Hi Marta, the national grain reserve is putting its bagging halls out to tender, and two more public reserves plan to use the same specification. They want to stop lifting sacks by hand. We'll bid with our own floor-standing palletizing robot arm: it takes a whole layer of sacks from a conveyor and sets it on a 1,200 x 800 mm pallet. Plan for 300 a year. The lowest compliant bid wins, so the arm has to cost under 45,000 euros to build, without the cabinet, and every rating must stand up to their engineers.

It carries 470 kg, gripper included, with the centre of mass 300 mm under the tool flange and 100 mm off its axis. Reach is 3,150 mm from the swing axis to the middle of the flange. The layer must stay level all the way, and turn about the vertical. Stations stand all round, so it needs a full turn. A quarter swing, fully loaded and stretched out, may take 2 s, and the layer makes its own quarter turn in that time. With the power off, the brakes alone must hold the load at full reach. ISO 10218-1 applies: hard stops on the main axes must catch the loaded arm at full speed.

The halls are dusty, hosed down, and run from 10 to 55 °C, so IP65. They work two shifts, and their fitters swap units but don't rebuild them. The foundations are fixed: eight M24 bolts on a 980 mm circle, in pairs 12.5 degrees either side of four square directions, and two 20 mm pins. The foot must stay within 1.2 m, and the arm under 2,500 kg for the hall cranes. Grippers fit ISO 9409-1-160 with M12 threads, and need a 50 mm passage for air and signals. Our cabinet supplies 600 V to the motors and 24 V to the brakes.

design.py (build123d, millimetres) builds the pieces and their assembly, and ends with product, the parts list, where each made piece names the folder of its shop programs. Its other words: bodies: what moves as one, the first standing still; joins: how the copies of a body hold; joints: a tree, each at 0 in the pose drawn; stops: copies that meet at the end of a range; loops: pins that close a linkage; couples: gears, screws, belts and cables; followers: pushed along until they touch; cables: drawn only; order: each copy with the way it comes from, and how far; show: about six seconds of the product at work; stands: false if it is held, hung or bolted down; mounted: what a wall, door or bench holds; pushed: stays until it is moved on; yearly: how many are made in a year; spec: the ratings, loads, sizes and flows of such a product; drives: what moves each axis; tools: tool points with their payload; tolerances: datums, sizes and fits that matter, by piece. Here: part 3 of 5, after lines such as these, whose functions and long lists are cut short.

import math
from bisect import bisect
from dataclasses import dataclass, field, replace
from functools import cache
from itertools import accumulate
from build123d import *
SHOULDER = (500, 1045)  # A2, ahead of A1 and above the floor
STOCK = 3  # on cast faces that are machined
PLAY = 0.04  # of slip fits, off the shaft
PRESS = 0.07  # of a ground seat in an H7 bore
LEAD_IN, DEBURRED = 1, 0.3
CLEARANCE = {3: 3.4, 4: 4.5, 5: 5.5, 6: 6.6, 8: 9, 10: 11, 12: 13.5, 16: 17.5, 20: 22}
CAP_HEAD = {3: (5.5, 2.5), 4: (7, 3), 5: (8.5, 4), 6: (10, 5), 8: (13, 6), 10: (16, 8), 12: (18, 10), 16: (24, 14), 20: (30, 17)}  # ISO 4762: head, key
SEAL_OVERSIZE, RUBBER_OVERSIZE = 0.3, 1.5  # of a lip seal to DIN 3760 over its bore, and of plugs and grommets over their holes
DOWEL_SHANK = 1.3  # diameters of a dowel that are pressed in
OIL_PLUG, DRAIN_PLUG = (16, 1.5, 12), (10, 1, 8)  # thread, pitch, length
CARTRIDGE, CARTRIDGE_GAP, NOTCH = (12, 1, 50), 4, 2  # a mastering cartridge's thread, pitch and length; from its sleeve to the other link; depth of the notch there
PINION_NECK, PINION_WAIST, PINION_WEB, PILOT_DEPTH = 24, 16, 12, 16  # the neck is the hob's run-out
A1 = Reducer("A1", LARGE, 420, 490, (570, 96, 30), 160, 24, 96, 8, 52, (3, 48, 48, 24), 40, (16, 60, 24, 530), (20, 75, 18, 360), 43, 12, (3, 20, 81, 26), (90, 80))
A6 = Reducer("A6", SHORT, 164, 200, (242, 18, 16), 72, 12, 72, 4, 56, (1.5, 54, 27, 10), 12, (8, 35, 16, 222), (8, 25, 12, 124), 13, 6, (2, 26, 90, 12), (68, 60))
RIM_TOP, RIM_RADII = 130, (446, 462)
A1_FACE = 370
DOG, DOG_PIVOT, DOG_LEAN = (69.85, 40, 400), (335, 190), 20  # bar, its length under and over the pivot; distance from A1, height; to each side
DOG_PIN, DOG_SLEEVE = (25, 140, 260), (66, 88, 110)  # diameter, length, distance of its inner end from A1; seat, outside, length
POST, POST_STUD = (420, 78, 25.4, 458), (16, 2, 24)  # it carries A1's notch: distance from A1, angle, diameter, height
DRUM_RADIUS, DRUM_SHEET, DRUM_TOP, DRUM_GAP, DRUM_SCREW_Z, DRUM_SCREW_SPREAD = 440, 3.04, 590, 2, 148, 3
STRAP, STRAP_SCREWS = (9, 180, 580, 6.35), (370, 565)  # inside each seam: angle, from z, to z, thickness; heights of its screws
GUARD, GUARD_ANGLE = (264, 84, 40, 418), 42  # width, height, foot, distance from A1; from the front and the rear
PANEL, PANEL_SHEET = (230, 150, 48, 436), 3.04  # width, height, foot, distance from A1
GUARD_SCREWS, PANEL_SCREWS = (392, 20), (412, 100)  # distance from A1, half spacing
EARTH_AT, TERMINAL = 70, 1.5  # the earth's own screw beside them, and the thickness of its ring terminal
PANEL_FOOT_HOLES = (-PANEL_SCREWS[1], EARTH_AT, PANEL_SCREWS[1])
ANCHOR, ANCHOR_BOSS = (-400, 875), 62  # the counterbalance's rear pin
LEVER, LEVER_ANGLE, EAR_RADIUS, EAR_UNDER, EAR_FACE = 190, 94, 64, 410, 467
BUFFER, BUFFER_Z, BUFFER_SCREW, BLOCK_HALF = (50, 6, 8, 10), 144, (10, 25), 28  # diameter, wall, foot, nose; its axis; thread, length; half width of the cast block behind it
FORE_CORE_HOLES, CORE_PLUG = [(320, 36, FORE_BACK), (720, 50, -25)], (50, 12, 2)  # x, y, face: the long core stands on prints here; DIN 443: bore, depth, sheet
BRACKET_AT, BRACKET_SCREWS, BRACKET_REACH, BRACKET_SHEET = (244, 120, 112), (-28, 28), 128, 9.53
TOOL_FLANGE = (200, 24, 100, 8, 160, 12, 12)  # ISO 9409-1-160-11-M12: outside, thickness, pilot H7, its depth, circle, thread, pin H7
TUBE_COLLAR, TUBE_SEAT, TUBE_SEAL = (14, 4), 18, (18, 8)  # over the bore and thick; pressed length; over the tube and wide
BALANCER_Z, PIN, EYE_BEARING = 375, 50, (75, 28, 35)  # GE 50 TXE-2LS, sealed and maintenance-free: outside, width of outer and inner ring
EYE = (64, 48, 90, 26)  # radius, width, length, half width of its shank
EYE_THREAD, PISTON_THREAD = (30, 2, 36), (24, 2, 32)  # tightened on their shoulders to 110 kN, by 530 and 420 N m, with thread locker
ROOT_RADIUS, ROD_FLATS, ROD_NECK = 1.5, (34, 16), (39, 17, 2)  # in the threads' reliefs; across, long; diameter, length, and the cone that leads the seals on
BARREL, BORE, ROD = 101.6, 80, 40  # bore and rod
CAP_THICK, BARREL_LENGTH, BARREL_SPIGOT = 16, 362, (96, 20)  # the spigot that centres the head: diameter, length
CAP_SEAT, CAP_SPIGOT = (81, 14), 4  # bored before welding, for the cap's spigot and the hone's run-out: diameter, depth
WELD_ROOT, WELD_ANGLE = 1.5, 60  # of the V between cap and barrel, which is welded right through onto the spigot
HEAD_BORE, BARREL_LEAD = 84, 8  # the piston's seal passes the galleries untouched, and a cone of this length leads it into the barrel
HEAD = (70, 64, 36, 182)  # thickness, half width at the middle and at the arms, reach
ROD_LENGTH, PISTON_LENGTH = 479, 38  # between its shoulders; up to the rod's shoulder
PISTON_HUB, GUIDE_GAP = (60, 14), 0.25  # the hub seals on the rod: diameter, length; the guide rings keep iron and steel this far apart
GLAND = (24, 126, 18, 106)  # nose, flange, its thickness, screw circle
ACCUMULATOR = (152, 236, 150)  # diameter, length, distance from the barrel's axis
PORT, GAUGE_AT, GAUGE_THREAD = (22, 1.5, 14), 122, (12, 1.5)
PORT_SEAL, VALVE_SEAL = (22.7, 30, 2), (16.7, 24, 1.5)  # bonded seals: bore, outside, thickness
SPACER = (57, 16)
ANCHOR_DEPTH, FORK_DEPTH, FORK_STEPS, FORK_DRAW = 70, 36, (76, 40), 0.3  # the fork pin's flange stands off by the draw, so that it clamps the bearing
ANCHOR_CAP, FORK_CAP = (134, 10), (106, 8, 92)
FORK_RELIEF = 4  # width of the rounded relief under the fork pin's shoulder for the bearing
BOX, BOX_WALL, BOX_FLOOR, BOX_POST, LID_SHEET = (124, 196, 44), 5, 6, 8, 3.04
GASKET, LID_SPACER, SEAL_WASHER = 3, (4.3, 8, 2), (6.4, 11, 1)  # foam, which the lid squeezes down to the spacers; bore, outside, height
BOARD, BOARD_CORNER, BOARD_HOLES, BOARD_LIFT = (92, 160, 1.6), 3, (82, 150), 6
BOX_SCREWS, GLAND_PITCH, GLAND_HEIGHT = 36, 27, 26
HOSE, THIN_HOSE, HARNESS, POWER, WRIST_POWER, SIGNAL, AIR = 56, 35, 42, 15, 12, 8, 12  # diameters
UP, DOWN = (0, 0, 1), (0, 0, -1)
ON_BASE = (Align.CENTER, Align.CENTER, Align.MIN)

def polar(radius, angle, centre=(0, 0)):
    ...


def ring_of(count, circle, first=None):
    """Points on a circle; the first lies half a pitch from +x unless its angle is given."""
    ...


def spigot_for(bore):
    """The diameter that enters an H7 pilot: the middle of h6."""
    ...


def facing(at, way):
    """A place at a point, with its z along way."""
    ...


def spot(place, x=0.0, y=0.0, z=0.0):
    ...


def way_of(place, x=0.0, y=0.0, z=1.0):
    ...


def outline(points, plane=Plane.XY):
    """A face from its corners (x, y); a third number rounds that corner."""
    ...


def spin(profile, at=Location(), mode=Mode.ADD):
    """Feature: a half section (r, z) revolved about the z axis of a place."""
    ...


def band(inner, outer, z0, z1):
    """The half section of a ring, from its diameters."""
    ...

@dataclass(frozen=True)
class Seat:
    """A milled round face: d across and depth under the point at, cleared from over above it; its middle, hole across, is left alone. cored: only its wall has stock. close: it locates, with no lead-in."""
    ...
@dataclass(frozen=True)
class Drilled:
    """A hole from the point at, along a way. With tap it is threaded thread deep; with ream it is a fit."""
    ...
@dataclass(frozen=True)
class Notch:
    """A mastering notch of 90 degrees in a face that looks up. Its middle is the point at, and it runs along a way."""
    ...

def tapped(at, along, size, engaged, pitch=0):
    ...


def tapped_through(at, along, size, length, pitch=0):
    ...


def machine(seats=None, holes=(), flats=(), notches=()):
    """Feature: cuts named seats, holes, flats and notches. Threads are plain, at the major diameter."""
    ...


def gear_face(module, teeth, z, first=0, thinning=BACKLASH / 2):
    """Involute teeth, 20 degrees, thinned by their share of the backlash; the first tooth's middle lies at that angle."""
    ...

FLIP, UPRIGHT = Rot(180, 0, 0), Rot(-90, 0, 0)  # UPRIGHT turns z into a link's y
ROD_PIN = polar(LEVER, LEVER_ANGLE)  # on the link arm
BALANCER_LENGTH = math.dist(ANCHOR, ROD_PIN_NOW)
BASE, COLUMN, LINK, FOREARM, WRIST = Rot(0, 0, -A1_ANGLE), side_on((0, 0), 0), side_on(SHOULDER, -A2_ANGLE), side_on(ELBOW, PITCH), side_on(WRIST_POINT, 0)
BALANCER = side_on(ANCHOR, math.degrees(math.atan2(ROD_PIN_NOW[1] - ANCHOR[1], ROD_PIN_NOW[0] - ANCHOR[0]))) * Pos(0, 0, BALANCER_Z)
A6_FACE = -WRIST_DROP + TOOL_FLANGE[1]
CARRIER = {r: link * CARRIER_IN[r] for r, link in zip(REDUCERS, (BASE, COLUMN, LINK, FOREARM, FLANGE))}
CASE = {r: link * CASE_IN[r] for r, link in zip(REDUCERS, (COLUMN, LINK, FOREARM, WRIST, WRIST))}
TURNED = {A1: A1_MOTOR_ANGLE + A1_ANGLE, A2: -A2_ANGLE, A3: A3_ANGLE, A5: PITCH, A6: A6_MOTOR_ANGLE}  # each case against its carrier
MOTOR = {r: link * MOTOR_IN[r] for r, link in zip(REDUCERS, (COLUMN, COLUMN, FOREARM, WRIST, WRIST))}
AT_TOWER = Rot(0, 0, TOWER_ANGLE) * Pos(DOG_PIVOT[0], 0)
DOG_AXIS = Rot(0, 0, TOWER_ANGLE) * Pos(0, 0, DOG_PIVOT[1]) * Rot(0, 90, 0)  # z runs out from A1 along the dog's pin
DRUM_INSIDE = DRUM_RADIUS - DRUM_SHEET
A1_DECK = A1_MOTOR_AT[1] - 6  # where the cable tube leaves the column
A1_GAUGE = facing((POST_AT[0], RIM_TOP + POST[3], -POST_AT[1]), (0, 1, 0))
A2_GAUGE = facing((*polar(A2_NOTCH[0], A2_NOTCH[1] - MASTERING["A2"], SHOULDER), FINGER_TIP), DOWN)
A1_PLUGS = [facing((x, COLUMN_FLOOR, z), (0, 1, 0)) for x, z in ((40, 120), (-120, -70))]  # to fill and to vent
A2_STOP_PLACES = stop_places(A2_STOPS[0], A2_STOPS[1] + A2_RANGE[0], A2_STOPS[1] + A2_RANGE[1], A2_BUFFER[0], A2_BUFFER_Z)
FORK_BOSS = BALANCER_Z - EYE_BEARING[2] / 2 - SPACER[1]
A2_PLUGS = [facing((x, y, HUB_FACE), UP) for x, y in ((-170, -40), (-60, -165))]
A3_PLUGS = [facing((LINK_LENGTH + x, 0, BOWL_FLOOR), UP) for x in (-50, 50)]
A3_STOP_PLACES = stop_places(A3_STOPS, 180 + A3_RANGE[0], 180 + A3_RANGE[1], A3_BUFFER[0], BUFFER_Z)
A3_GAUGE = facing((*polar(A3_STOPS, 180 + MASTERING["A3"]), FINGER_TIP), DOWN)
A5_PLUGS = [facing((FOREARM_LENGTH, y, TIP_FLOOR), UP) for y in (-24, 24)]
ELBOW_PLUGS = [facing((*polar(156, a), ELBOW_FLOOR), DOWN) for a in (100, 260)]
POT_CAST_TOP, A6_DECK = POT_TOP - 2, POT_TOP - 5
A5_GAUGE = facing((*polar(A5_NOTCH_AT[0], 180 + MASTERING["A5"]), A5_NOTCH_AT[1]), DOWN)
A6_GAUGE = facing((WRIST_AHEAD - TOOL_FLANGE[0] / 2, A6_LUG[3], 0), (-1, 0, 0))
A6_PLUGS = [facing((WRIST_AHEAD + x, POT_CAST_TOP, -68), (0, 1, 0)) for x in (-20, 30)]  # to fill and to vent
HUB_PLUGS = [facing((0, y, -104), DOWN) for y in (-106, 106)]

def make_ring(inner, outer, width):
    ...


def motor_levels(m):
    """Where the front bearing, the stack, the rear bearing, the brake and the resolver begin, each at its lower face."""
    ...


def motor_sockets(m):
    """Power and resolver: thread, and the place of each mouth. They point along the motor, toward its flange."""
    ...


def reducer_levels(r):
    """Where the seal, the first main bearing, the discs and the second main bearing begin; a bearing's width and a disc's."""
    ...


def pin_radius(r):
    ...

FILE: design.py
def crank_sizes(r):
    """Diameters of the journals' bearings, the eccentrics and their rollers; the width of a journal's bearing."""
    eccentric = r.crank + 2 * r.throw
    return 1.5 * r.crank, eccentric, eccentric + 0.4 * r.crank, round(0.12 * r.length)


def face_seal(r):
    """Bore of the O-ring in a carrier's face: it lies inside the screws, so that no oil reaches their holes."""
    return r.carrier_screws[3] - r.carrier_screws[0] - 16


def centre_bearing(r):
    """Under the centre gear of a hollow reducer: bore, outside, width."""
    return r.tube[0] + r.race - 4, r.tube[0] + 2 * r.race - 2, reducer_levels(r)[4] - 2


def drain_port(r):
    """Of an upright reducer: the mouth of the drain, in a boss between two of the case's screws. It opens the lowest place in the oil, just over the output seal."""
    return facing((0, r.pilot / 2 + 9.5, reducer_levels(r)[0]), DOWN)

@cache
def make_reducer_case(r):
    seal, first, discs, second, width, _ = reducer_levels(r)
    body_r, pilot, race, ring = r.pilot / 2 - STOCK - 2, spigot_for(r.pilot) / 2, (r.carrier + r.race) / 2, r.carrier / 2
    outer, z0, _ = r.flange
    with BuildPart() as case:
        spin([(race, seal), (body_r, seal), (body_r, z0), (outer / 2 - 1, z0), (outer / 2, z0 + 1), (outer / 2, r.seat), (pilot, r.seat), (pilot, r.seat + 5), (pilot - 2.4, r.seat + 5), (pilot - 2.4, r.seat + 9),
              (pilot, r.seat + 9), (pilot, r.seat + PILOT_DEPTH - 1), (pilot - 1, r.seat + PILOT_DEPTH), (body_r, r.seat + PILOT_DEPTH), (body_r, r.length), (race - 3, r.length), (race - 3, second + width),
              (race, second + width), (race, second), (ring, second), (ring, first + width), (race, first + width)])
        with BuildSketch(Plane.XY.offset(first + width + 0.5)) as pins, Locations(*ring_of(r.pins, r.carrier, 0)):
            Circle(pin_radius(r))
        extrude(pins.sketch, second - first - width - 1)
        with Locations(*[(x, y, r.seat) for x, y in ring_of(*r.case_screws[2:])]):
            Hole(CLEARANCE[r.case_screws[0]] / 2, r.flange[2])
        if r.tube:
            y, way, sump = spot(drain_port(r))[1], round(r.race / 3), seal + r.race / 2
            extrude(outline([(-9, body_r - 3), (9, body_r - 3), (9, y + 9, 8), (-9, y + 9, 8)], Plane.XY.offset(seal)), z0 - seal, UP)
            spin([(0, 0), (DRAIN_PLUG[0] / 2, 0), (DRAIN_PLUG[0] / 2, -DRAIN_PLUG[2]), (4, -DRAIN_PLUG[2]), (4, seal - first - 1), (0, seal - first - 1)], drain_port(r), Mode.SUBTRACT)
            spin(band(0, way - 0.5, race - 2, y), facing((0, 0, sump + way / 2), (0, 1, 0)), Mode.SUBTRACT)
    return case.part


@cache
def make_reducer_carrier(r):
    """Output flange, three posts and hold flange."""
    seal, first, discs, second, width, disc = reducer_levels(r)
    journal, _, rollers, seat = crank_sizes(r)
    size, length, count, circle = r.carrier_screws
    face, inner, bore = spigot_for(r.carrier) / 2, (r.carrier - r.race) / 2, r.bore / 2
    collar = [((r.bore + TUBE_COLLAR[0] + 1) / 2, 0), ((r.bore + TUBE_COLLAR[0] + 1) / 2, TUBE_COLLAR[1]), (bore, TUBE_COLLAR[1])][::-1] if r.tube else [(bore, 0)]
    with BuildPart() as carrier:
        spin([*collar, (face - 1, 0), (face, 1), (face, first), (inner, first), (inner, first + width), (bore, first + width)])
        spin([(bore, second), (inner, second), (inner, second + width), (inner + 3, second + width), (inner + 3, r.length), (bore, r.length)])
        with Locations(*[(x, y, first + width) for x, y in ring_of(3, r.crank_circle)]):
            Cylinder(rollers / 2 - r.throw - 1, second - first - width, align=ON_BASE)
        for x, y in ring_of(3, r.crank_circle, 0):
            spin(band(0, journal, first + width - seat, first + width), Pos(x, y), Mode.SUBTRACT)
            spin([(0, second), (journal / 2, second), (journal / 2, second + seat), (journal / 2 - 2, second + seat), (journal / 2 - 2, r.length), (0, r.length)], Pos(x, y), Mode.SUBTRACT)
        if r.tube:
            _, outer, deep = centre_bearing(r)
            spin(band(0, outer, r.length - deep, r.length), mode=Mode.SUBTRACT)
        spin(band(face_seal(r) - 1, face_seal(r) + 7, 0, 2.4), mode=Mode.SUBTRACT)
        with Locations(*ring_of(count, circle)):
            Cylinder(size / 2, length - r.wall + 3, align=ON_BASE, mode=Mode.SUBTRACT)
        with BuildSketch() as slot, Locations((circle / 2, 0)):  # radial, so that the dowel only clocks what the pilot centres
            SlotCenterToCenter(2, r.dowel + PLAY)
        extrude(slot.sketch, 1.2 * r.dowel + 1, mode=Mode.SUBTRACT)
    return carrier.part


@cache
def make_cycloid_disc(r):
    """One lobe fewer than the case has pins; a valley faces +x."""
    ring, n, e, gap = r.carrier / 2, r.pins, r.throw, pin_radius(r) + 0.25
    points = []
    for k in range(6 * (n - 1)):
        t = 2 * math.pi * k / (6 * (n - 1))
        x, y = ring * math.cos(t) - e * math.cos(n * t), ring * math.sin(t) - e * math.sin(n * t)
        dx, dy = -ring * math.sin(t) + e * n * math.sin(n * t), ring * math.cos(t) - e * n * math.cos(n * t)
        points.append(Vector(x - gap * dy / math.hypot(dx, dy), y + gap * dx / math.hypot(dx, dy)))
    lobes = [Edge.make_three_point_arc(points[k - 1], points[k], points[(k + 1) % len(points)]) for k in range(0, len(points), 6)]
    lobes += [Edge.make_three_point_arc(points[k - 2], points[k], points[(k + 2) % len(points)]) for k in range(3, len(points), 6)]
    with BuildPart() as disc:
        extrude(Face(Wire(lobes)), reducer_levels(r)[5], UP)
        with Locations(*ring_of(6, r.crank_circle, 0)):
            Hole(crank_sizes(r)[2] / 2)
        Hole(r.bore / 2 + e + 1)
    return disc.part


@cache
def make_crankshaft(r):
    """With the rollers of its two eccentrics."""
    _, first, discs, second, width, disc = reducer_levels(r)
    _, _, rollers, seat = crank_sizes(r)
    with BuildPart() as crank:
        spin(band(0, r.crank, first + width - seat + 0.5, r.planets_at + r.gears[3]))
        for side, z in ((1, discs), (-1, discs + disc + 1)):
            spin(band(0, rollers - 0.06, z, z + disc), Pos(side * r.throw, 0))
    return crank.part


def make_crank_bearing(r):
    journal, _, _, seat = crank_sizes(r)
    return make_ring(r.crank + 0.06, journal, seat)


@cache
def make_planet_gear(r):
    module, _, teeth, face = r.gears
    with BuildPart() as planet:
        extrude(gear_face(module, teeth, 0, 180 + 180 / teeth), face, UP)
        Hole(r.crank / 2)
    return planet.part


@cache
def make_centre_gear(r):
    """Of a hollow reducer: the sun and, over it, the wheel that the motor's pinion drives."""
    bore, _, deep = centre_bearing(r)
    with BuildPart() as gear:
        spin(band(0, bore, r.length - deep, r.length))
        spin(band(0, bore + 2, r.length, r.wheel_at))
        extrude(gear_face(r.gears[0], r.gears[1], r.planets_at), r.gears[3] + 1, UP)
        extrude(gear_face(r.spur[0], r.spur[2], r.wheel_at, 180 / r.spur[2]), r.spur[3], UP)
        Hole(r.tube[0] / 2 + 1)
    return gear.part


def crank_angle(r):
    return r.pins * TURNED[r]


def sun_angle(r):
    return -crank_angle(r) * r.gears[2] / r.gears[1]


def cranks(r, z=0.0):
    return [CARRIER[r] * Pos(x, y, z) * Rot(0, 0, crank_angle(r) % 360) for x, y in ring_of(3, r.crank_circle, 0)]


def crank_bearings(r):
    _, first, _, second, width, _ = reducer_levels(r)
    return [CARRIER[r] * Pos(x, y, z) for z in (first + width - crank_sizes(r)[3], second) for x, y in ring_of(3, r.crank_circle, 0)]


def discs_of(r):
    _, _, z, _, _, disc = reducer_levels(r)
    return [CARRIER[r] * Pos(*polar(r.throw, crank_angle(r) + turn), at) * Rot(0, 0, turn) for turn, at in ((0, z), (180, z + disc + 1))]


def main_bearings(r):
    return [CARRIER[r] * Pos(0, 0, z) for z in reducer_levels(r)[1:4:2]]


def main_bearing(r):
    return r.carrier - r.race, r.carrier + r.race, reducer_levels(r)[4]


def rotor_place(r):
    """The motor's rotor and pinion, turned so that the teeth mesh."""
    if r.spur:
        return CASE[r] * Pos(r.offset, 0, r.motor_at) * Rot(0, 0, -(sun_angle(r) - TURNED[r]) * r.spur[2] / r.spur[1] % 360) * FLIP
    place = CARRIER[r] * Pos(0, 0, r.motor_at) * Rot(0, 0, sun_angle(r) % 360)
    return place if r.through else place * FLIP


def motor_bearings(r):
    return [MOTOR[r] * Pos(0, 0, z) for z in motor_levels(r.motor)[0:3:2]]


# ================================================================ input pinions, cable tubes, tool flange
def pinion_sizes(r):
    """Module, teeth; hub diameter and end; the bottom of the bore; neck diameter; where the teeth begin and end. From the motor's flange."""
    shaft, end, _ = r.motor.shaft
    module, teeth, face = (r.spur[0], r.spur[1], r.spur[3]) if r.spur else (r.gears[0], r.gears[1], r.gears[3])
    start = r.planets_at + r.wall if r.through else r.motor_at - r.gears_end
    return module, teeth, shaft + (18 if shaft > 30 and not r.spur else 14), end + PINION_WEB, end + 4, math.floor(module * (teeth - 2.5) - 0.5), start, start + face


def pinion_screw(r):
    """Thread and length of the screw through the pinion into the motor's shaft."""
    grip = pinion_sizes(r)[7] - r.motor.shaft[1] - pinion_counterbore(r)
    least = grip + 1.5 * r.motor.end_screw
    step = 5 if least <= 70 else 10
    return r.motor.end_screw, step * math.ceil(least / step)


def pinion_counterbore(r):
    return r.motor.end_screw + 2 if r.spur or r.through else 0


def pinion_profile(r):
    """The turned blank. The groove at the bottom of its bore is the keyway's run-out."""
    module, teeth, hub, hub_end, floor, neck, start, end = pinion_sizes(r)
    (shaft, _, shoulder), size, tip, runout = r.motor.shaft, r.motor.end_screw, module * (teeth + 2) / 2, r.motor.shaft[0] / 2 + r.motor.key[1] + 1
    head, sunk = CAP_HEAD[size][0] / 2 + 1, pinion_counterbore(r)
    shank = [(tip, hub_end), (tip, start - PINION_NECK)] if r.through else []
    waist = [(hub / 2, start)] if r.spur else [(hub / 2, hub_end - 1), (hub / 2 - 1, hub_end), *shank, (neck / 2, start - PINION_NECK), (neck / 2, start)]
    mouth = [(head, end), (head, end - sunk), (CLEARANCE[size] / 2, end - sunk)] if sunk else [(CLEARANCE[size] / 2, end)]
    return [(shaft / 2 + 0.5, shoulder), (hub / 2 - 0.5, shoulder), (hub / 2, shoulder + 0.5), *waist, (tip, start), (tip, end), *mouth,
            (CLEARANCE[size] / 2, floor), (shaft / 2, floor), (shaft / 2, floor - 2), (runout, floor - 2), (runout, floor - 8), (shaft / 2, floor - 8), (shaft / 2, shoulder + 0.5)]


@cache
def make_pinion(r):
    module, teeth, _, _, floor, _, start, end = pinion_sizes(r)
    (shaft, _, shoulder), (key, proud) = r.motor.shaft, r.motor.key
    with BuildPart() as pinion:
        spin(pinion_profile(r))
        gaps = Face(Wire.make_circle(module * (teeth + 4) / 2, Plane.XY.offset(start)), [gear_face(module, teeth, start, thinning=r.thinning).outer_wire()])
        extrude(gaps, end - start, UP, mode=Mode.SUBTRACT)
        with Locations((0, 0, shoulder)):  # keyway to DIN 6885
            Box(shaft / 2 + proud + 0.3, key, floor - shoulder - 6, align=(Align.MIN, Align.CENTER, Align.MIN), mode=Mode.SUBTRACT)
    return pinion.part


def tube_length(r):
    return (A1_DECK - A1_FACE if r is A1 else A6_DECK - A6_FACE) + 6


def cable_tube_profile(r, stock=0.0):
    (outer, inner), length, collar, seat = r.tube, tube_length(r), (r.bore + TUBE_COLLAR[0]) / 2, (r.bore + PRESS) / 2
    return [(inner / 2 + 1, 0.2), (collar, 0.2), (collar, TUBE_COLLAR[1]), (seat + stock, TUBE_COLLAR[1]), (seat + stock, TUBE_SEAT - 1 - stock), (seat - 1, TUBE_SEAT), (outer / 2 + stock, TUBE_SEAT),
            (outer / 2 + stock, length - 1 - stock), (outer / 2 - 1, length), (inner / 2 + 1, length), (inner / 2, length - 1), (inner / 2, 1.2)]


@cache
def make_cable_tube(r):
    """Pressed into the carrier, with its collar shut in under it."""
    with BuildPart() as tube:
        spin(cable_tube_profile(r))
    return tube.part


@cache
def make_pressure_ring(r):
    """Spreads the screws' preload over the aluminium."""
    size, _, count, circle = r.carrier_screws
    width = CAP_HEAD[size][0] + 4
    with BuildPart() as ring:
        spin(band(circle - width, circle + width, 0, r.ring))
        with Locations(*[(x, y, r.ring) for x, y in ring_of(count, circle)]):
            Hole(CLEARANCE[size] / 2, r.ring)
    return ring.part


def tool_flange_profile():
    outer, thick, pilot, pilot_depth = TOOL_FLANGE[:4]
    return [(A6.tube[1] / 2, 0), (A6.carrier / 2, 0), (A6.carrier / 2, A6.spigot - 0.5), (A6.carrier / 2 + 0.5, A6.spigot), (outer / 2 - 1, A6.spigot), (outer / 2, A6.spigot - 1), (outer / 2, 1 - thick), (outer / 2 - 1, -thick),
            (pilot / 2 + 1, -thick), (pilot / 2, 1 - thick), (pilot / 2, pilot_depth - thick), (A6.tube[1] / 2 + 1, pilot_depth - thick), (A6.tube[1] / 2, pilot_depth + 1 - thick)]


TOOL_PIN, *TOOL_THREADS = [(x, y, -TOOL_FLANGE[1]) for x, y in ring_of(12, TOOL_FLANGE[4], 0)]
FLANGE_SCREWS = [(x, y, -TOOL_FLANGE[1]) for x, y in ring_of(*A6.carrier_screws[2:])]
FLANGE_COUNTERBORES = {f"counterbore {k}": Seat(at, DOWN, 15, TOOL_FLANGE[1] - A6.wall, 0) for k, at in enumerate(FLANGE_SCREWS, 1)}
TOOL_FLANGE_HOLES = {"pin": [Drilled(TOOL_PIN, UP, TOOL_FLANGE[6], 14, ream=True)], "threads": [Drilled(at, UP, 10.3, 19, TOOL_FLANGE[5], 16) for at in TOOL_THREADS],
                     "screws": [Drilled(at, UP, CLEARANCE[A6.carrier_screws[0]], TOOL_FLANGE[1] + 1) for at in FLANGE_SCREWS], "dowel": [Drilled((A6.carrier_screws[3] / 2, 0, 0), DOWN, A6.dowel, 1.5 * A6.dowel, ream=True)]}
A6_NOTCH = Notch((-TOOL_FLANGE[0] / 2, 0, (A6.spigot - TOOL_FLANGE[1]) / 2), (-1, 0, 0), UP, TOOL_FLANGE[1] + A6.spigot + 6)


@cache
def make_tool_flange():
    """The carrier's face is z = 0; the tool's face is to ISO 9409-1-160-11-M12."""
    with BuildPart() as flange:
        spin(tool_flange_profile())
        machine(FLANGE_COUNTERBORES, sum(TOOL_FLANGE_HOLES.values(), []), notches=[A6_NOTCH])
    return flange.part


# ================================================================ counterbalance
# Its oil is charged to 150 bar at the dead centre and reaches 198 bar at full stroke: the rod pulls with 57 to 75 kN. A fast stroke at 55 C reaches 248 bar.
# A fast return after a wait at full stroke cools the gas to 118 bar in a hall of 10 C. A switch stops the robot under 100 bar, and a bursting disc opens at 315 bar.
# The piston's seal stays in the barrel until A2's buffer is fully crushed.
ALONG = Rot(0, 90, 0)  # turns a turned piece's z into the cylinder's x
BARREL_AT = EYE[2] + CAP_THICK
HEAD_AT = BARREL_AT + BARREL_LENGTH - BARREL_SPIGOT[1]
HEAD_END = HEAD_AT + HEAD[0]
ROD_AT = BALANCER_LENGTH - EYE[2] - ROD_LENGTH  # the shoulder that the piston bears on
GALLERY_AT, VALVE_FACE = 36, HEAD[3] - 2  # the valves' spot faces lie under the flame-cut edge
CIRCLIP = (78, 2.65, 2.5)  # DIN 472, 75: groove diameter and width, thickness
# Grooves, as diameter of the floor and width: two static O-rings; piston seal to ISO 7425-1, rod seal to ISO 5597, wiper to ISO 6195; guide tape 1.5 thick
SEAL_CORD, GLAND_GROOVE, HUB_GROOVE = 5, (HEAD_BORE - 8.2, 6.2), (ROD + 8.2, 6.2)
PISTON_GROOVE, ROD_GROOVE, WIPER_GROOVE = (BORE - 15.5, 6.3), (ROD + 10, 9), (ROD + 8, 5)
PISTON_GUIDE, ROD_GUIDE = (BORE - 3, 9.7), (ROD + 3, 9.7)
BREATHER = (8, 34)  # thread, distance from the axis
EYE_HOLE = Drilled((EYE[2], 0, 0), (-1, 0, 0), EYE_THREAD[0] - EYE_THREAD[1], 44, EYE_THREAD[0], 40, EYE_THREAD[1])


def eye_outline(spare=0):
    radius, _, length, half = EYE
    with BuildSketch() as plan:
        Circle(radius)
        Rectangle(length + spare, 2 * half, align=(Align.MIN, Align.CENTER))
        fillet(plan.vertices().filter_by(lambda v: 0 < v.X < length - 1), 20)
    return plan.sketch


@cache
def make_balancer_eye():
    """The same at both ends; it takes a GE 50 bearing against a shoulder, under a circlip. The light press of an M7 seat is drawn at nominal size"""
    width, (outer, wide, _) = EYE[1], EYE_BEARING
    with BuildPart() as eye:
        extrude(eye_outline(), width / 2, both=True)
        spin([(0, -width / 2), (outer / 2 - 3.5, -width / 2), (outer / 2 - 3.5, -wide / 2), (outer / 2, -wide / 2), (outer / 2, wide / 2), (CIRCLIP[0] / 2, wide / 2), (CIRCLIP[0] / 2, wide / 2 + CIRCLIP[1]),
              (outer / 2, wide / 2 + CIRCLIP[1]), (outer / 2, width / 2 - LEAD_IN), (outer / 2 + LEAD_IN, width / 2), (0, width / 2)], mode=Mode.SUBTRACT)
        with Locations(facing(EYE_HOLE.at, (1, 0, 0))):
            CounterBoreHole(EYE_HOLE.d / 2, EYE_HOLE.tap / 2, EYE_HOLE.thread, EYE_HOLE.depth)
    return eye.part


@cache
def make_eye_bearing_outer():
    outer, wide, _ = EYE_BEARING
    with BuildPart() as ring:
        Cylinder(outer / 2, wide)
        Sphere(33.03, mode=Mode.SUBTRACT)
    return ring.part


@cache
def make_eye_bearing_inner():
    with BuildPart() as ring:
        Sphere(33)
        Cylinder(40, EYE_BEARING[2], mode=Mode.INTERSECT)
        Hole(PIN / 2)
    return ring.part


@cache
def make_circlip():
    with BuildPart() as clip:
        spin(band(EYE_BEARING[0] - 6, CIRCLIP[0], 0, CIRCLIP[2]))
        with Locations((-CIRCLIP[0] / 2, 0)):
            Box(20, 10, 10, mode=Mode.SUBTRACT)
    return clip.part


def stud(size, pitch, length, z, way):
    """The half section of a threaded end that stands on a shoulder at z, with its rounded relief and its chamfer; from the shoulder out."""
    r, root = size / 2, size / 2 - ROOT_RADIUS
    return [(x, z + way * h, *corner) for x, h, *corner in ((root, 0, ROOT_RADIUS), (root, 2 * pitch, ROOT_RADIUS), (r, 2 * pitch), (r, length - 1.5), (r - 1.5, length), (0, length))]


CAP_VENT = tapped_through((0, BREATHER[1], 0), UP, BREATHER[0], CAP_THICK + CAP_SPIGOT)
WELD_LAND = CAP_SEAT[0] / 2 + WELD_ROOT  # the radius at which the V begins
WELD_BEVEL = round((BARREL / 2 - WELD_LAND) * math.tan(math.radians(WELD_ANGLE / 2)), 1)


def barrel_cap_profile():
    spigot, end = (CAP_SEAT[0] - 0.1) / 2, CAP_THICK + CAP_SPIGOT
    return [*stud(*EYE_THREAD, 0, -1)[::-1], (BARREL / 2 - 4, 0), (BARREL / 2, 4), (BARREL / 2, CAP_THICK - WELD_BEVEL), (WELD_LAND, CAP_THICK), (spigot, CAP_THICK), (spigot, end - 1), (spigot - 1, end), (0, end)]


@cache
def make_barrel_cap():
    """Its shoulder for the eye is z = 0; the spigot centres the barrel and backs the weld's root. The weld that fills the V is left out"""
    with BuildPart() as cap:
        spin(barrel_cap_profile())
        machine(holes=[CAP_VENT])
    return cap.part


@cache
def make_breather():
    """A sintered plug, flush, so that the eye turns over it."""
    with BuildPart() as breather:
        spin(band(0, BREATHER[0], -8, 0))
        extrude(outline(ring_of(6, 4.6)), 3, DOWN, mode=Mode.SUBTRACT)
    return breather.part


def barrel_profile(bore=BORE):
    spigot, end = (BARREL_SPIGOT[0] - PLAY) / 2, BARREL_LENGTH
    shoulder, lead = end - BARREL_SPIGOT[1], BARREL_LEAD * (HEAD_BORE - bore) / (HEAD_BORE - BORE)
    seat, depth = CAP_SEAT
    return [(seat / 2, 0), (WELD_LAND, 0), (BARREL / 2, WELD_BEVEL), (BARREL / 2, shoulder), (spigot, shoulder), (spigot, end - 1), (spigot - 1, end), (HEAD_BORE / 2, end), (bore / 2, end - lead),
            (bore / 2, depth + seat - bore), (seat / 2, depth)]


@cache
def make_barrel():
    """Its bore and the head's are honed in line once cap and head are welded on; the head has a fillet weld with a leg of 10."""
    with BuildPart() as barrel:
        spin(barrel_profile())
    return barrel.part


HEAD_PLAN = [(x * sx, y * sy, r) for sx, sy, run in ((1, 1, 1), (-1, 1, -1), (-1, -1, 1), (1, -1, -1)) for x, y, r in ((HEAD[1], 40, 20), (HEAD[2], 76, 20), (HEAD[2], HEAD[3], 14))[::run]]
GLAND_SCREWS = ring_of(6, GLAND[3], 0)
VALVE_PORTS = [facing((0, side * VALVE_FACE, GALLERY_AT), (0, side, 0)) for side in (1, -1)]  # the filling valve's and the bursting disc's
GAUGE_PORTS = [facing((side * HEAD[2], GAUGE_AT, GALLERY_AT), (side, 0, 0)) for side in (-1, 1)]  # the gauge's and the pressure switch's
BLEED_PORTS = [facing((-HEAD[1], 0, GALLERY_AT), (-1, 0, 0)), facing((-HEAD[2], -GAUGE_AT, GALLERY_AT), (-1, 0, 0))]  # to bleed the cylinder and to drain the gallery
HEAD_SEATS = {"barrel's seat": Seat((0, 0, 0), DOWN, BARREL_SPIGOT[0], BARREL_SPIGOT[1] + 0.5, 0, lead_in=True, bored=True),
              "gland's bore": Seat((0, 0, HEAD[0]), UP, HEAD_BORE, HEAD[0] - BARREL_SPIGOT[1] + 1, 0, lead_in=True, bored=True),
              **{f"valve's face {k}": Seat(spot(p), way_of(p), VALVE_SEAL[1] + 8, over=HEAD[3] - VALVE_FACE + 1) for k, p in enumerate(VALVE_PORTS, 1)}}
HEAD_HOLES = [*(Drilled(spot(p), way_of(p, z=-1), OIL_PLUG[0] - OIL_PLUG[1], VALVE_FACE - HEAD_BORE / 2 + 4, OIL_PLUG[0], 16, OIL_PLUG[1]) for p in VALVE_PORTS),
              *(Drilled((0, side * ACCUMULATOR[2], 0), UP, PORT[0] - PORT[1], GALLERY_AT, PORT[0], PORT[2] + 4, PORT[1]) for side in (-1, 1)),
              *(Drilled(spot(p), way_of(p, z=-1), GAUGE_THREAD[0] - GAUGE_THREAD[1], HEAD[2] - 4, GAUGE_THREAD[0], 16, GAUGE_THREAD[1]) for p in GAUGE_PORTS + BLEED_PORTS),
              *(tapped((x, y, HEAD[0]), DOWN, 10, 17) for x, y in GLAND_SCREWS)]


@cache
def make_cylinder_head():
    """The manifold at the rod's end: a gallery joins the cylinder to both accumulators, the gauge, the pressure switch, the filling valve and the bursting disc."""
    with BuildPart() as head:
        extrude(outline(HEAD_PLAN), HEAD[0], UP)
        chamfer(head.edges().group_by(Axis.Z)[0] + head.edges().group_by(Axis.Z)[-1], LEAD_IN)
        machine(HEAD_SEATS, HEAD_HOLES)
    return head.part


def groove(radius, z, size):
    """The half section of a groove from z upward, in a face of that radius."""
    floor, width = size
    return [(radius, z), (floor / 2, z), (floor / 2, z + width), (radius, z + width)]


# Where each groove begins
GLAND_SEAL_AT, ROD_GUIDES_AT, ROD_SEAL_AT, WIPER_AT = -15, (-21, -8), 5, 20
PISTON_GUIDES_AT, PISTON_SEAL_AT, HUB_SEAL_AT = (3, 25.3), 15.85, PISTON_LENGTH + 3.5
BELLOWS_NECK = (56, 10)
GLAND_HOLES = [Drilled((x, y, GLAND[2]), DOWN, CLEARANCE[10], GLAND[2] + 0.5) for x, y in GLAND_SCREWS]


def rod_gland_profile():
    nose, outer, thick, _ = GLAND
    fit, bore, end = (HEAD_BORE - 0.06) / 2, ROD / 2 + GUIDE_GAP, thick + BELLOWS_NECK[1]
    inside = [p for z, size in (*((z, ROD_GUIDE) for z in ROD_GUIDES_AT), (ROD_SEAL_AT, ROD_GROOVE), (WIPER_AT, WIPER_GROOVE)) for p in groove(bore, z, size)]
    return [(bore + 1, -nose), (fit - 1, -nose), (fit, 1 - nose), *groove(fit, GLAND_SEAL_AT, GLAND_GROOVE), (fit, 0), (outer / 2, 0), (outer / 2, thick - 1), (outer / 2 - 1, thick), (BELLOWS_NECK[0] / 2, thick),
            (BELLOWS_NECK[0] / 2, end - 0.5), (BELLOWS_NECK[0] / 2 - 0.5, end), (bore, end), *inside[::-1], (bore, 1 - nose)]


@cache
def make_rod_gland():
    """It bears on the head at z = 0, holds the rod's two guide rings, its seal and its wiper, and carries the bellows' collar."""
    with BuildPart() as gland:
        spin(rod_gland_profile())
        machine(holes=GLAND_HOLES)
    return gland.part


PISTON_HOLES = [Drilled((x, 0, 0), UP, 8, 10) for x in (-25, 25)]  # for a pin spanner


def piston_profile():
    land, bore, hub, socket, end = BORE / 2 - GUIDE_GAP, PISTON_THREAD[0] / 2, PISTON_HUB[0] / 2, ROD / 2 + 0.04, PISTON_LENGTH + PISTON_HUB[1]
    grooves = [*groove(land, PISTON_GUIDES_AT[0], PISTON_GUIDE), *groove(land, PISTON_SEAL_AT, PISTON_GROOVE), *groove(land, PISTON_GUIDES_AT[1], PISTON_GUIDE)]
    return [(bore, 0), (land - 1, 0), (land, 1), *grooves, (land, PISTON_LENGTH - 1), (land - 1, PISTON_LENGTH), (hub, PISTON_LENGTH), (hub, end - 1), (hub - 1, end),
            (socket + 1, end), (socket, end - 1), *groove(socket, HUB_SEAL_AT, HUB_GROOVE)[::-1], (socket, PISTON_LENGTH), (bore, PISTON_LENGTH)]


@cache
def make_piston():
    """Oil on its +z side, air on the other; the O-ring in its hub keeps the oil from the thread."""
    with BuildPart() as piston:
        spin(piston_profile())
        machine(holes=PISTON_HOLES)
    return piston.part


@cache
def make_guide_ring(inner, outer):
    """A length of tape that is wrapped into its groove."""
    with BuildPart() as ring:
        revolve(outline(band(inner, outer, 0.1, ROD_GUIDE[1] - 0.1), Plane.XZ), Axis.Z, 354)
    return ring.part


@cache
def make_piston_seal():
    """A polyurethane slide ring on its rubber energiser, at their free size; the two are drawn as one"""
    floor, width = PISTON_GROOVE
    with BuildPart() as seal:
        spin([(floor / 2 - 0.7, 0.5, 2.4), (BORE / 2 - 3, 0.5), (BORE / 2 - 3, 0.1), (BORE / 2 - 0.4, 0.1), (BORE / 2 + 0.3, 1.2), (BORE / 2 + 0.3, width - 1.2), (BORE / 2 - 0.4, width - 0.1), (BORE / 2 - 3, width - 0.1),
              (BORE / 2 - 3, width - 0.5), (floor / 2 - 0.7, width - 0.5, 2.4)])
    return seal.part


@cache
def make_rod_seal():
    """A U-cup at its free size; its lips face the oil, toward -z."""
    r, big, back = ROD / 2, ROD_GROOVE[0] / 2, ROD_GROOVE[1]
    with BuildPart() as seal:
        spin([(r + 0.2, back), (r + 0.1, 5), (r - 0.5, 2), (r + 0.3, 1), (r + 1.3, 1), ((r + big) / 2, 5), (big - 1.3, 1), (big - 0.3, 1), (big + 0.5, 2), (big - 0.1, 5), (big - 0.2, back)])
    return seal.part


@cache
def make_wiper():
    """Its lip scrapes the rod, toward +z."""
    r, big, width = ROD / 2, WIPER_GROOVE[0] / 2, WIPER_GROOVE[1]
    with BuildPart() as wiper:
        spin([(r + 1, 0), (big + 0.2, 0), (big + 0.2, width - 0.1), (r + 2.2, width - 0.1), (r + 2, 2.5), (r + 0.6, width - 0.1), (r - 0.4, width - 0.1)])
    return wiper.part


def piston_rod_profile(stock=0.0):
    r, neck, root = ROD / 2 + stock, ROD_NECK[0] / 2, ROD_LENGTH - ROD_NECK[1]
    return [*stud(*PISTON_THREAD, 0, -1)[::-1], (ROD / 2 - 1.5, 0), (r, 1.5 + stock), (r, root - ROD_NECK[2] * (r - neck) / (ROD / 2 - neck)), (neck, root), (neck, ROD_LENGTH - 0.5), (neck - 0.5, ROD_LENGTH),
            *stud(*EYE_THREAD, ROD_LENGTH, 1)]


@cache
def make_piston_rod():
    """A spanner holds it by two flats while piston and eye are tightened. They lie on a neck, which passes the seals untouched, outside the bellows."""
    across, length = ROD_FLATS
    with BuildPart() as rod:
        spin(piston_rod_profile())
        with Locations((0, 0, ROD_LENGTH - length)), PolarLocations(across / 2, 2):
            Box(ROD, ROD, length + 1, align=(Align.MIN, Align.CENTER, Align.MIN), mode=Mode.SUBTRACT)
    return rod.part


SHORTEST = math.dist(ANCHOR, SHOULDER) - LEVER  # of the counterbalance, at its dead centre
BELLOWS_LENGTH = round(SHORTEST - EYE[2] - HEAD_END - GLAND[2] - sum(ROD_NECK[1:]) - 1)


@cache
def make_bellows():
    folds, neck, start, depth, wall = 18, BELLOWS_NECK[0] / 2 - 0.2, BELLOWS_NECK[1], 11, 1.2
    step, root = (BELLOWS_LENGTH - start - 12) / (2 * folds), ROD / 2 + 4
    ridge = [(root + depth * (k % 2), start + 1 + k * step) for k in range(1, 2 * folds)]
    flank = lambda side: [p for k, (r, z) in enumerate(ridge) for p in ([(r, z - wall / 2), (r, z + wall / 2)] if k % 2 == (side < 0) else [(r + side * wall, z)])]
    with BuildPart() as bellows:
        spin([(neck, 0), (neck + 3, 0), (neck + 3, start), *flank(1), (ROD / 2 + 3, BELLOWS_LENGTH - 10), (ROD / 2 + 3, BELLOWS_LENGTH), (ROD / 2, BELLOWS_LENGTH), (ROD / 2, BELLOWS_LENGTH - 11),
              *flank(-1)[::-1], (neck, start + 1)])
    return bellows.part


@cache
def make_bellows_clip(collar):
    """An ear clip, on the bellows' wall round a collar of that diameter."""
    inside = collar + 5.2
    with BuildPart() as clip:
        spin(band(inside, inside + 1.6, 0, 7))
        with Locations((inside / 2 + 0.4, 0, 0)):
            Box(4, 9, 7, align=(Align.MIN, Align.CENTER, Align.MIN))
    return clip.part


@cache
def make_accumulator():
    """A diaphragm accumulator. Its stud is to ISO 9974-3, and seals on a bonded ring."""
    d, length, _ = ACCUMULATOR
    r, neck, wall = d / 2, 14, 8
    with BuildPart() as vessel:
        spin([(0, -PORT[2]), (PORT[0] / 2, -PORT[2]), (PORT[0] / 2, 0), (18, 0), (18, neck), (r, neck, 56), (r, length - 8, 56), (14, length - 8), (14, length), (0, length)])
        extrude(outline(ring_of(6, 47)), neck - 2, UP)
        spin([(0, -PORT[2]), (5, -PORT[2]), (5, neck + wall), (r - wall, neck + wall, 56 - wall), (r - wall, length - 8 - wall, 56 - wall), (0, length - 8 - wall)], mode=Mode.SUBTRACT)
    return vessel.part


@cache
def make_gauge():
    """It seals in a taper thread, which is drawn parallel"""
    with BuildPart() as gauge:
        spin([(0, -12), (6, -12), (6, 0), (10, 0), (10, 10), (34, 10, 3), (34, 36, 2), (31, 36), (31, 34), (0, 34)])
    return gauge.part


@cache
def make_bleed_plug():
    """DIN 909. It seals in a taper thread, which is drawn parallel"""
    with BuildPart() as plug:
        spin(band(0, GAUGE_THREAD[0], -10, 2))
        extrude(outline(ring_of(6, 19.6), Plane.XY.offset(2)), 7, UP)
    return plug.part


SWITCH_LENGTH = 58


@cache
def make_pressure_switch():
    """It seals in a taper thread, which is drawn parallel"""
    with BuildPart() as switch:
        spin([(0, -12), (6, -12), (6, 0), (11, 0), (11, SWITCH_LENGTH - 16, 2), (7, SWITCH_LENGTH - 16), (7, SWITCH_LENGTH, 1), (0, SWITCH_LENGTH)])
        extrude(outline(ring_of(6, 27.7)), 12, UP)
    return switch.part


@cache
def make_valve(height):
    """The filling valve with its let-down screw under a cap, or the shorter holder of the bursting disc. Its stud is to ISO 9974-3, and seals on a bonded ring."""
    with BuildPart() as valve:
        spin([(0, -12), (OIL_PLUG[0] / 2, -12), (OIL_PLUG[0] / 2, 0), (8, 0), (8, 11), (10, 11), (10, height, 2), (0, height)])
        extrude(outline(ring_of(6, 27.7)), 8, UP)
    return valve.part


ANCHOR_NECK, ANCHOR_SCREW_SEAT, ANCHOR_SCREW = 16, 8, (16, 160)  # from the bearing to the cap, and to the screw's head
FORK_FLANGE_AT = EAR_FACE + FORK_DRAW
FORK_PIN_STEPS = (FORK_FLANGE_AT - BALANCER_Z - EYE_BEARING[2] / 2, EAR_FACE - FORK_BOSS - 1, EAR_FACE - FORK_BOSS + FORK_DEPTH - 2)
FORK_PIN_HOLES = [Drilled((x, y, FORK_CAP[1]), DOWN, CLEARANCE[6], FORK_CAP[1] + 0.5) for x, y in ring_of(4, FORK_CAP[2])]


def anchor_pin_profile():
    (outer, thick), shank, r = ANCHOR_CAP, EYE_BEARING[2] + SPACER[1] + ANCHOR_DEPTH, (PIN - PLAY) / 2
    top, bore = ANCHOR_NECK + thick, CLEARANCE[ANCHOR_SCREW[0]] / 2
    return [(bore, -shank), (r - 1, -shank), (r, 1 - shank), (r, 0), (28, 0), (28, ANCHOR_NECK), (outer / 2 - 0.5, ANCHOR_NECK), (outer / 2, ANCHOR_NECK + 0.5), (outer / 2, top - 2), (outer / 2 - 2, top), (13, top), (13, ANCHOR_SCREW_SEAT), (bore, ANCHOR_SCREW_SEAT)]


@cache
def make_anchor_pin():
    """It clamps the bearing's inner ring at z = 0; its flange covers the rear eye."""
    with BuildPart() as pin:
        spin(anchor_pin_profile())
    return pin.part


def fork_pin_profile():
    (outer, thick, _), (a, b, c), ear = FORK_CAP, FORK_PIN_STEPS, EAR_FACE - EAR_UNDER
    big, mid, small = ((d - PLAY) / 2 for d in (FORK_STEPS[0], PIN, FORK_STEPS[1]))
    relief = [(mid, -a - FORK_RELIEF), (mid - ROOT_RADIUS, -a - FORK_RELIEF, ROOT_RADIUS), (mid - ROOT_RADIUS, -a, ROOT_RADIUS)]
    return [(0, -c), (small - 1, -c), (small, 1 - c), (small, -b), (mid - 1, -b), (mid, 1 - b), *relief, (SPACER[0] / 2, -a), (SPACER[0] / 2, -ear), (big - 1, -ear), (big, 1 - ear),
            (big, 0), (outer / 2, 0), (outer / 2, thick - 1), (outer / 2 - 1, thick), (0, thick)]


@cache
def make_fork_pin():
    """Stepped: in the ear, in the bearing, in the hub. The screws in its flange, at z = 0, clamp the bearing's inner ring and the spacer on the hub."""
    with BuildPart() as pin:
        spin(fork_pin_profile())
        machine(holes=FORK_PIN_HOLES)
    return pin.part


def pin_spacer_profile():
    bore, outer, length = PIN / 2 + 0.1, SPACER[0] / 2, SPACER[1]
    return [(bore + 0.5, 0), (outer, 0), (outer, length), (bore + 0.5, length), (bore, length - 0.5), (bore, 0.5)]


@cache
def make_pin_spacer():
    with BuildPart() as spacer:
        spin(pin_spacer_profile())
    return spacer.part


# ================================================================ stops, and the post with A1's notch
# Each stop holds its drive's peak torque. In a crash at full load, reach and speed only a dog or a buffer gives way, and is changed:
#   A1, 8.9 kJ: the dog is elastic at the peak's 70 kN, and bends over the tower's rim at 115 to 150 kN; it takes 8.9 kJ in 25 degrees, and slips off at 40
#   A2, 7.1 kJ with the weight's work: peak and weight press with 99 kN; the buffer is crushed at 150 kN and takes 7.5 kJ
#   A3, 2.9 kJ with the weight's work: peak and weight press with 118 kN; the buffer is crushed at 150 kN and takes 3.7 kJ
# At 150 kN the iron striker, tower, wedges and fingers stay under 220 MPa, and the aluminium blocks under 120.
DOG_BORE = Seat((DOG[0] / 2, 0, 0), (1, 0, 0), DOG_PIN[0] + 0.1, DOG[0] + 0.5, 0, bored=True)


def stop_dog_profile():
    (bar, under, over), (seat, _, length) = DOG, DOG_SLEEVE
    return [(0, -under), (bar / 2 - 2, -under), (bar / 2, 2 - under), (bar / 2, over - length), (seat / 2, over - length), (seat / 2, over - 3), (seat / 2 - 3, over), (0, over)]

@cache
def make_stop_dog():
    """It stands on its pin, at z = 0, and leans on the tower's rim. The column's striker tips it over to the other side: so A1 passes a full turn"""
    with BuildPart() as dog:
        spin(stop_dog_profile())
        machine({"pivot": DOG_BORE})
    return dog.part


@cache
def make_dog_sleeve():
    """A polyurethane buffer, stretched onto the dog down to its shoulder"""
    seat, outer, length = DOG_SLEEVE
    with BuildPart() as sleeve:
        spin([((seat - RUBBER_OVERSIZE) / 2, 0), (outer / 2, 0, 3), (outer / 2, length, 6), ((seat - RUBBER_OVERSIZE) / 2, length)])
    return sleeve.part


@cache
def make_buffer(length):
    """An aluminium crush tube, standing on its foot at z = 0. Its polyurethane nose takes a slow touch unharmed; the two are drawn as one"""
    (d, wall, foot, nose), size = BUFFER, BUFFER_SCREW[0]
    mouth = CAP_HEAD[size][0] / 2 + 1
    with BuildPart() as buffer:
        spin([(CLEARANCE[size] / 2, 0), (d / 2, 0, 1), (d / 2, length, 4), (mouth, length), (mouth, length - nose), (d / 2 - wall, length - nose), (d / 2 - wall, foot), (CLEARANCE[size] / 2, foot)])
    return buffer.part


POST_HOLES = [Drilled((POST[2] / 2, 0, POST[3] - 60), (-1, 0, 0), 8, POST[2] + 1)]  # for a tommy bar


def gauge_post_profile():
    r, height = POST[2] / 2, POST[3]
    return [*stud(*POST_STUD, 0, -1)[::-1], (r, 0), (r, height - 1), (r - 1, height), (NOTCH, height), (0, height - NOTCH)]


@cache
def make_gauge_post():
    """It stands on the base at z = 0, outside the dog's way, and reaches up to the turntable. Its notch is a cone, which needs no clocking"""
    with BuildPart() as post:
        spin(gauge_post_profile())
        machine(holes=POST_HOLES)
    return post.part


# ================================================================ sheet metal
DRUM_SPAN = 180 - 2 * math.degrees(DRUM_GAP / 2 / DRUM_RADIUS)
DRUM_NOTCH, DRUM_HOLE = (math.degrees(math.asin((PANEL[0] + 3) / 2 / DRUM_INSIDE)), PANEL[1] + 2), 7.5  # half angle, height


def drum_holes(rear):
    """Angles and heights."""
    return [(side * (90 - DRUM_SCREW_SPREAD), z) for side in (-1, 1) for z in (DRUM_SCREW_Z, *STRAP_SCREWS)] + [(0, DRUM_SCREW_Z)] * (not rear)


@cache
def make_drum_shell(rear):
    """Half of the drum, about +x, standing on z = 0. The rear one is notched round the connector panel."""
    with BuildPart() as shell:
        revolve(outline(band(2 * DRUM_INSIDE, 2 * DRUM_RADIUS, 0, DRUM_TOP - RIM_TOP), Plane.XZ).rotate(Axis.Z, -DRUM_SPAN / 2), Axis.Z, DRUM_SPAN)
        for a, z in drum_holes(rear):
            with Locations(facing((*polar(DRUM_RADIUS + 1, a), z - RIM_TOP), (*polar(1, a), 0))):
                Hole(DRUM_HOLE / 2, DRUM_SHEET + 3)
        if rear:
            half = DRUM_NOTCH[0]
            revolve(outline(band(2 * DRUM_INSIDE - 4, 2 * DRUM_RADIUS + 4, 0, DRUM_NOTCH[1]), Plane.XZ).rotate(Axis.Z, -half), Axis.Z, 2 * half, mode=Mode.SUBTRACT)
        chamfer(shell.faces().filter_by(lambda f: f.radius and abs(f.radius - DRUM_RADIUS) < 0.01)[0].outer_wire().edges(), DEBURRED)
    return shell.part


STRAP_HOLES = [tapped_through((*polar(DRUM_INSIDE, a), z - STRAP[1]), (*polar(-1, a), 0), 6, STRAP[3]) for a in (-DRUM_SCREW_SPREAD, DRUM_SCREW_SPREAD) for z in STRAP_SCREWS]


@cache
def make_drum_strap():
    """Joins the two shells into a ring; about +x, standing on z = 0."""
    angle, low, high, thick = STRAP
    with BuildPart() as strap:
        revolve(outline(band(2 * (DRUM_INSIDE - thick), 2 * DRUM_INSIDE, 0, high - low), Plane.XZ).rotate(Axis.Z, -angle / 2), Axis.Z, angle)
        machine(holes=STRAP_HOLES)
    return strap.part


def angle_section(foot, height, t):
    """An L with an inside radius of one thickness: the foot runs to -x on z = 0, the upright's outside is x = 0."""
    return outline([(-foot, 0), (0, 0, 2 * t), (0, height), (-t, height), (-t, t, t), (-foot, t)], Plane.XZ)


@cache
def make_window_guard():
    """Stands behind a window of the foot and keeps the harness in."""
    width, height, foot, at = GUARD
    with BuildPart() as guard:
        extrude(angle_section(foot, height, DRUM_SHEET), width / 2, both=True)
        with Locations(*[(GUARD_SCREWS[0] - at, side * GUARD_SCREWS[1], DRUM_SHEET) for side in (-1, 1)]):
            Hole(3.5, DRUM_SHEET)
    return guard.part


MOTOR_SOCKET = (112, 36, 130, 32, 100)  # Han 24 B: cut-out, spacing of its four M4, height on the panel
PANEL_PORTS = {"data": (-70, 46, 24, 1.5), "air": (0, 46, 20, 1.5), "earth": (EARTH_AT, 46, 8, 1.25)}  # y, z, thread, pitch
MOTOR_SOCKET_SCREWS = [(sy * MOTOR_SOCKET[2] / 2, MOTOR_SOCKET[4] + sz * MOTOR_SOCKET[3] / 2) for sy in (-1, 1) for sz in (-1, 1)]


@cache
def make_connector_panel():
    width, height, foot, at = PANEL
    with BuildPart() as panel:
        extrude(angle_section(foot, height, PANEL_SHEET), width / 2, both=True)
        with Locations(*[(PANEL_SCREWS[0] - at, y, PANEL_SHEET) for y in PANEL_FOOT_HOLES]):
            Hole(CLEARANCE[8] / 2, PANEL_SHEET)
        with BuildSketch(Plane.YZ) as ports:
            with Locations((0, MOTOR_SOCKET[4])):
                Rectangle(*MOTOR_SOCKET[:2])
            for y, z, d, _ in PANEL_PORTS.values():
                with Locations((y, z)):
                    Circle((d + 1) / 2)
            with Locations(*MOTOR_SOCKET_SCREWS):
                Circle(CLEARANCE[4] / 2)
        extrude(ports.sketch, -PANEL_SHEET, mode=Mode.SUBTRACT)
    return panel.part


@cache
def make_motor_socket():
    """A bulkhead housing of size 24 B, with its insert; it bears on the panel at z = 0."""
    width, height, across, up, _ = MOTOR_SOCKET
    with BuildPart() as socket:
        with BuildSketch():
            RectangleRounded(across + 10, up + 12, 4)
            with GridLocations(across, up, 2, 2):
                Circle(2.25, mode=Mode.SUBTRACT)
        extrude(amount=4)
        with BuildSketch(Plane.XY.offset(4)):
            RectangleRounded(width + 6, up + 11, 5)
        extrude(amount=24)
        with BuildSketch(Plane.XY.offset(28)):
            RectangleRounded(width, height, 3)
        extrude(amount=-14, mode=Mode.SUBTRACT)
        Box(width - 4, height - 4, 20, align=(Align.CENTER, Align.CENTER, Align.MAX))
    return socket.part


HOOD, HOOD_GLAND, HOOD_THREAD = (140, 52, 60), (60, 26), 12  # width, height, depth; diameter and length; depth of its four M4


@cache
def make_socket_hood():
    """It shuts the socket's terminals in behind the panel, at z = 0, and its gland grips the harness. The flat seal in its rim is left out"""
    width, height, deep = HOOD
    with BuildPart() as hood:
        with BuildSketch():
            RectangleRounded(width, height, 5)
        extrude(amount=deep)
        spin([(0, deep), (HOOD_GLAND[0] / 2 - 5, deep), (HOOD_GLAND[0] / 2 - 5, deep + HOOD_GLAND[1], 3), (0, deep + HOOD_GLAND[1])])
        extrude(outline(ring_of(6, HOOD_GLAND[0], 0), Plane.XY.offset(deep)), 14, UP)
        Box(MOTOR_SOCKET[0] + 2, height - 8, deep - 4, align=ON_BASE, mode=Mode.SUBTRACT)
        spin(band(0, HARNESS, 0, deep + HOOD_GLAND[1]), mode=Mode.SUBTRACT)
        with GridLocations(*MOTOR_SOCKET[2:4], 2, 2):
            Cylinder(2, HOOD_THREAD, align=ON_BASE, mode=Mode.SUBTRACT)
    return hood.part


@cache
def make_bulkhead(d, length):
    """A socket, coupling or stud that passes the panel at z = 0 and has its nut behind."""
    with BuildPart() as fitting:
        spin([(0, -PANEL_SHEET - 14), (d / 2, -PANEL_SHEET - 14), (d / 2, 0), (d / 2 + 4.5, 0), (d / 2 + 4.5, 5), (d / 2, 5), (d / 2, length), (0, length)])
    return fitting.part


@cache
def make_bulkhead_nut(d):
    with BuildPart() as nut:
        extrude(outline(ring_of(6, 1.2 * d + 7)), 5, UP)
        Hole(d / 2)
    return nut.part


BRACKET_PLAN = [(-24, -46, 8), (24, -46, 8), (30, BRACKET_REACH + 24, 14), (-30, BRACKET_REACH + 24, 14)]
BRACKET_HOLES = [*(Drilled((0, y, BRACKET_SHEET), DOWN, CLEARANCE[8], BRACKET_SHEET + 1) for y in BRACKET_SCREWS), tapped_through((0, BRACKET_REACH, BRACKET_SHEET), DOWN, 8, BRACKET_SHEET)]


@cache
def make_hose_bracket():
    with BuildPart() as bracket:
        extrude(outline(BRACKET_PLAN), BRACKET_SHEET, UP)
        machine(holes=BRACKET_HOLES)
    return bracket.part


# ================================================================ resolver converter
BOX_CORNERS = [(sx * (BOX[0] / 2 - BOX_POST + 1), sy * (BOX[1] / 2 - BOX_POST + 1)) for sx in (-1, 1) for sy in (-1, 1)]
BOARD_POSTS = [(sx * BOARD_HOLES[0] / 2, sy * BOARD_HOLES[1] / 2) for sx in (-1, 1) for sy in (-1, 0, 1)]
GLAND_YS = [(k - 2.5) * GLAND_PITCH for k in range(6)]
BOX_INSIDE = [(x * sx, y * sy, r) for sx, sy, run in ((1, 1, 1), (-1, 1, -1), (-1, -1, 1), (1, -1, -1)) for x, y, r in (
    (BOX[0] / 2 - BOX_WALL, BOX[1] / 2 - 2 * BOX_POST - 5, 7), (BOX[0] / 2 - 2 * BOX_POST - 5, BOX[1] / 2 - BOX_WALL, 7))[::run]]
BOX_HOLES = {"lid screws": [tapped((x, y, BOX[2]), DOWN, 4, 9) for x, y in BOX_CORNERS], "board screws": [Drilled((x, y, BOX_FLOOR + BOARD_LIFT), DOWN, 2.5, 9, 3, 7.5) for x, y in BOARD_POSTS],
             "fixing screws": [Drilled((0, y, BOX_FLOOR), DOWN, CLEARANCE[6], BOX_FLOOR + 1) for y in (-BOX_SCREWS, BOX_SCREWS)],
             "glands": [tapped_through((BOX[0] / 2, y, GLAND_HEIGHT), (-1, 0, 0), 16, BOX_WALL, 1.5) for y in GLAND_YS]}
BOX_WELL = [(sx * (BOARD_HOLES[0] / 2 - 5), sy * BOARD_HOLES[1] / 2, 7) for sx, sy in ((1, 1), (-1, 1), (-1, -1), (1, -1))]


@cache
def make_converter_box():
    with BuildPart() as box:
        with BuildSketch():
            RectangleRounded(BOX[0], BOX[1], BOX_POST)
        extrude(amount=BOX[2])
        extrude(outline(BOX_INSIDE, Plane.XY.offset(BOX_FLOOR + BOARD_LIFT)), BOX[2], UP, mode=Mode.SUBTRACT)
        extrude(outline(BOX_WELL, Plane.XY.offset(BOX_FLOOR)), BOX[2], UP, mode=Mode.SUBTRACT)
        machine(holes=sum(BOX_HOLES.values(), []))
    return box.part


@cache
def make_box_lid():
    with BuildPart() as lid:
        with BuildSketch():
            RectangleRounded(BOX[0], BOX[1], BOX_POST)
            with Locations(*BOX_CORNERS):
                Circle(CLEARANCE[4] / 2, mode=Mode.SUBTRACT)
        extrude(amount=LID_SHEET)
    return lid.part


@cache
def make_box_gasket():
    with BuildPart() as gasket:
        with BuildSketch():
            RectangleRounded(BOX[0], BOX[1], BOX_POST)
            add(outline(BOX_INSIDE), mode=Mode.SUBTRACT)
            with Locations(*BOX_CORNERS):
                Circle(LID_SPACER[1] / 2, mode=Mode.SUBTRACT)
        extrude(amount=GASKET)
    return gasket.part


@cache
def make_converter_board():
    with BuildPart() as board:
        with BuildSketch():
            RectangleRounded(BOARD[0], BOARD[1], BOARD_CORNER)
            with Locations(*BOARD_POSTS):
                Circle(1.6, mode=Mode.SUBTRACT)
        extrude(amount=BOARD[2])
    return board.part


# ================================================================ places of the small pieces
def case_screws(r):
    return [CASE[r] * Pos(x, y, r.flange[1]) * FLIP for x, y in ring_of(*r.case_screws[2:])]


def carrier_screws(r):
    return [CARRIER[r] * Pos(x, y, -r.wall - r.ring) * FLIP for x, y in ring_of(*r.carrier_screws[2:])]


def motor_screws(r):
    return [MOTOR[r] * Pos(x, y, -r.motor.flange) * FLIP for x, y in ring_of(4, r.motor.circle)]


def dowel_place(r):
    return CARRIER[r] * Pos(r.carrier_screws[3] / 2, 0, -DOWEL_SHANK * r.dowel)


def pinion_screw_place(r):
    return rotor_place(r) * Pos(0, 0, pinion_sizes(r)[7] - pinion_counterbore(r))


def plug_place(r, k):
    return MOTOR[r] * motor_sockets(r.motor)[k][1]


HEAD_PLACE = BALANCER * Pos(HEAD_AT, 0) * ALONG
GLAND_PLACE = BALANCER * Pos(HEAD_END, 0) * ALONG
PISTON_PLACE = BALANCER * Pos(ROD_AT - PISTON_LENGTH, 0) * ALONG
EYES = [BALANCER, BALANCER * Pos(BALANCER_LENGTH, 0) * Rot(0, 0, 180)]
ANCHOR_PIN = COLUMN * Pos(*ANCHOR, BALANCER_Z + EYE_BEARING[2] / 2)
FORK_PIN = LINK * Pos(*ROD_PIN, FORK_FLANGE_AT)
DOG_PLACE = BASE * AT_TOWER * Pos(0, 0, DOG_PIVOT[1]) * Rot(DOG_LEAN, 0, 0)
DOG_PIN_PLACE = BASE * DOG_AXIS * Pos(0, 0, DOG_PIN[2])
BUFFER_PLACES = [*(LINK * p * ALONG for p in A2_STOP_PLACES), *(FOREARM * p * ALONG for p in A3_STOP_PLACES)]
CORE_PLUG_PLACES = [FOREARM * Pos(*at) * FLIP for at in FORE_CORE_HOLES]
PLUG_PLACES = [*(COLUMN * p for p in A1_PLUGS), *(LINK * p for p in A2_PLUGS + A3_PLUGS), *(FOREARM * p for p in A5_PLUGS), *(WRIST * p for p in A6_PLUGS), *(FOREARM * p for p in ELBOW_PLUGS),
               *(WRIST * p for p in HUB_PLUGS)]
DRAIN_PLACES = [CASE[r] * drain_port(r) * Pos(0, 0, 2) for r in (A1, A6)]
GAUGE_PLACES = [COLUMN * A1_GAUGE, COLUMN * A2_GAUGE, FOREARM * A3_GAUGE, WRIST * A5_GAUGE, WRIST * A6_GAUGE]
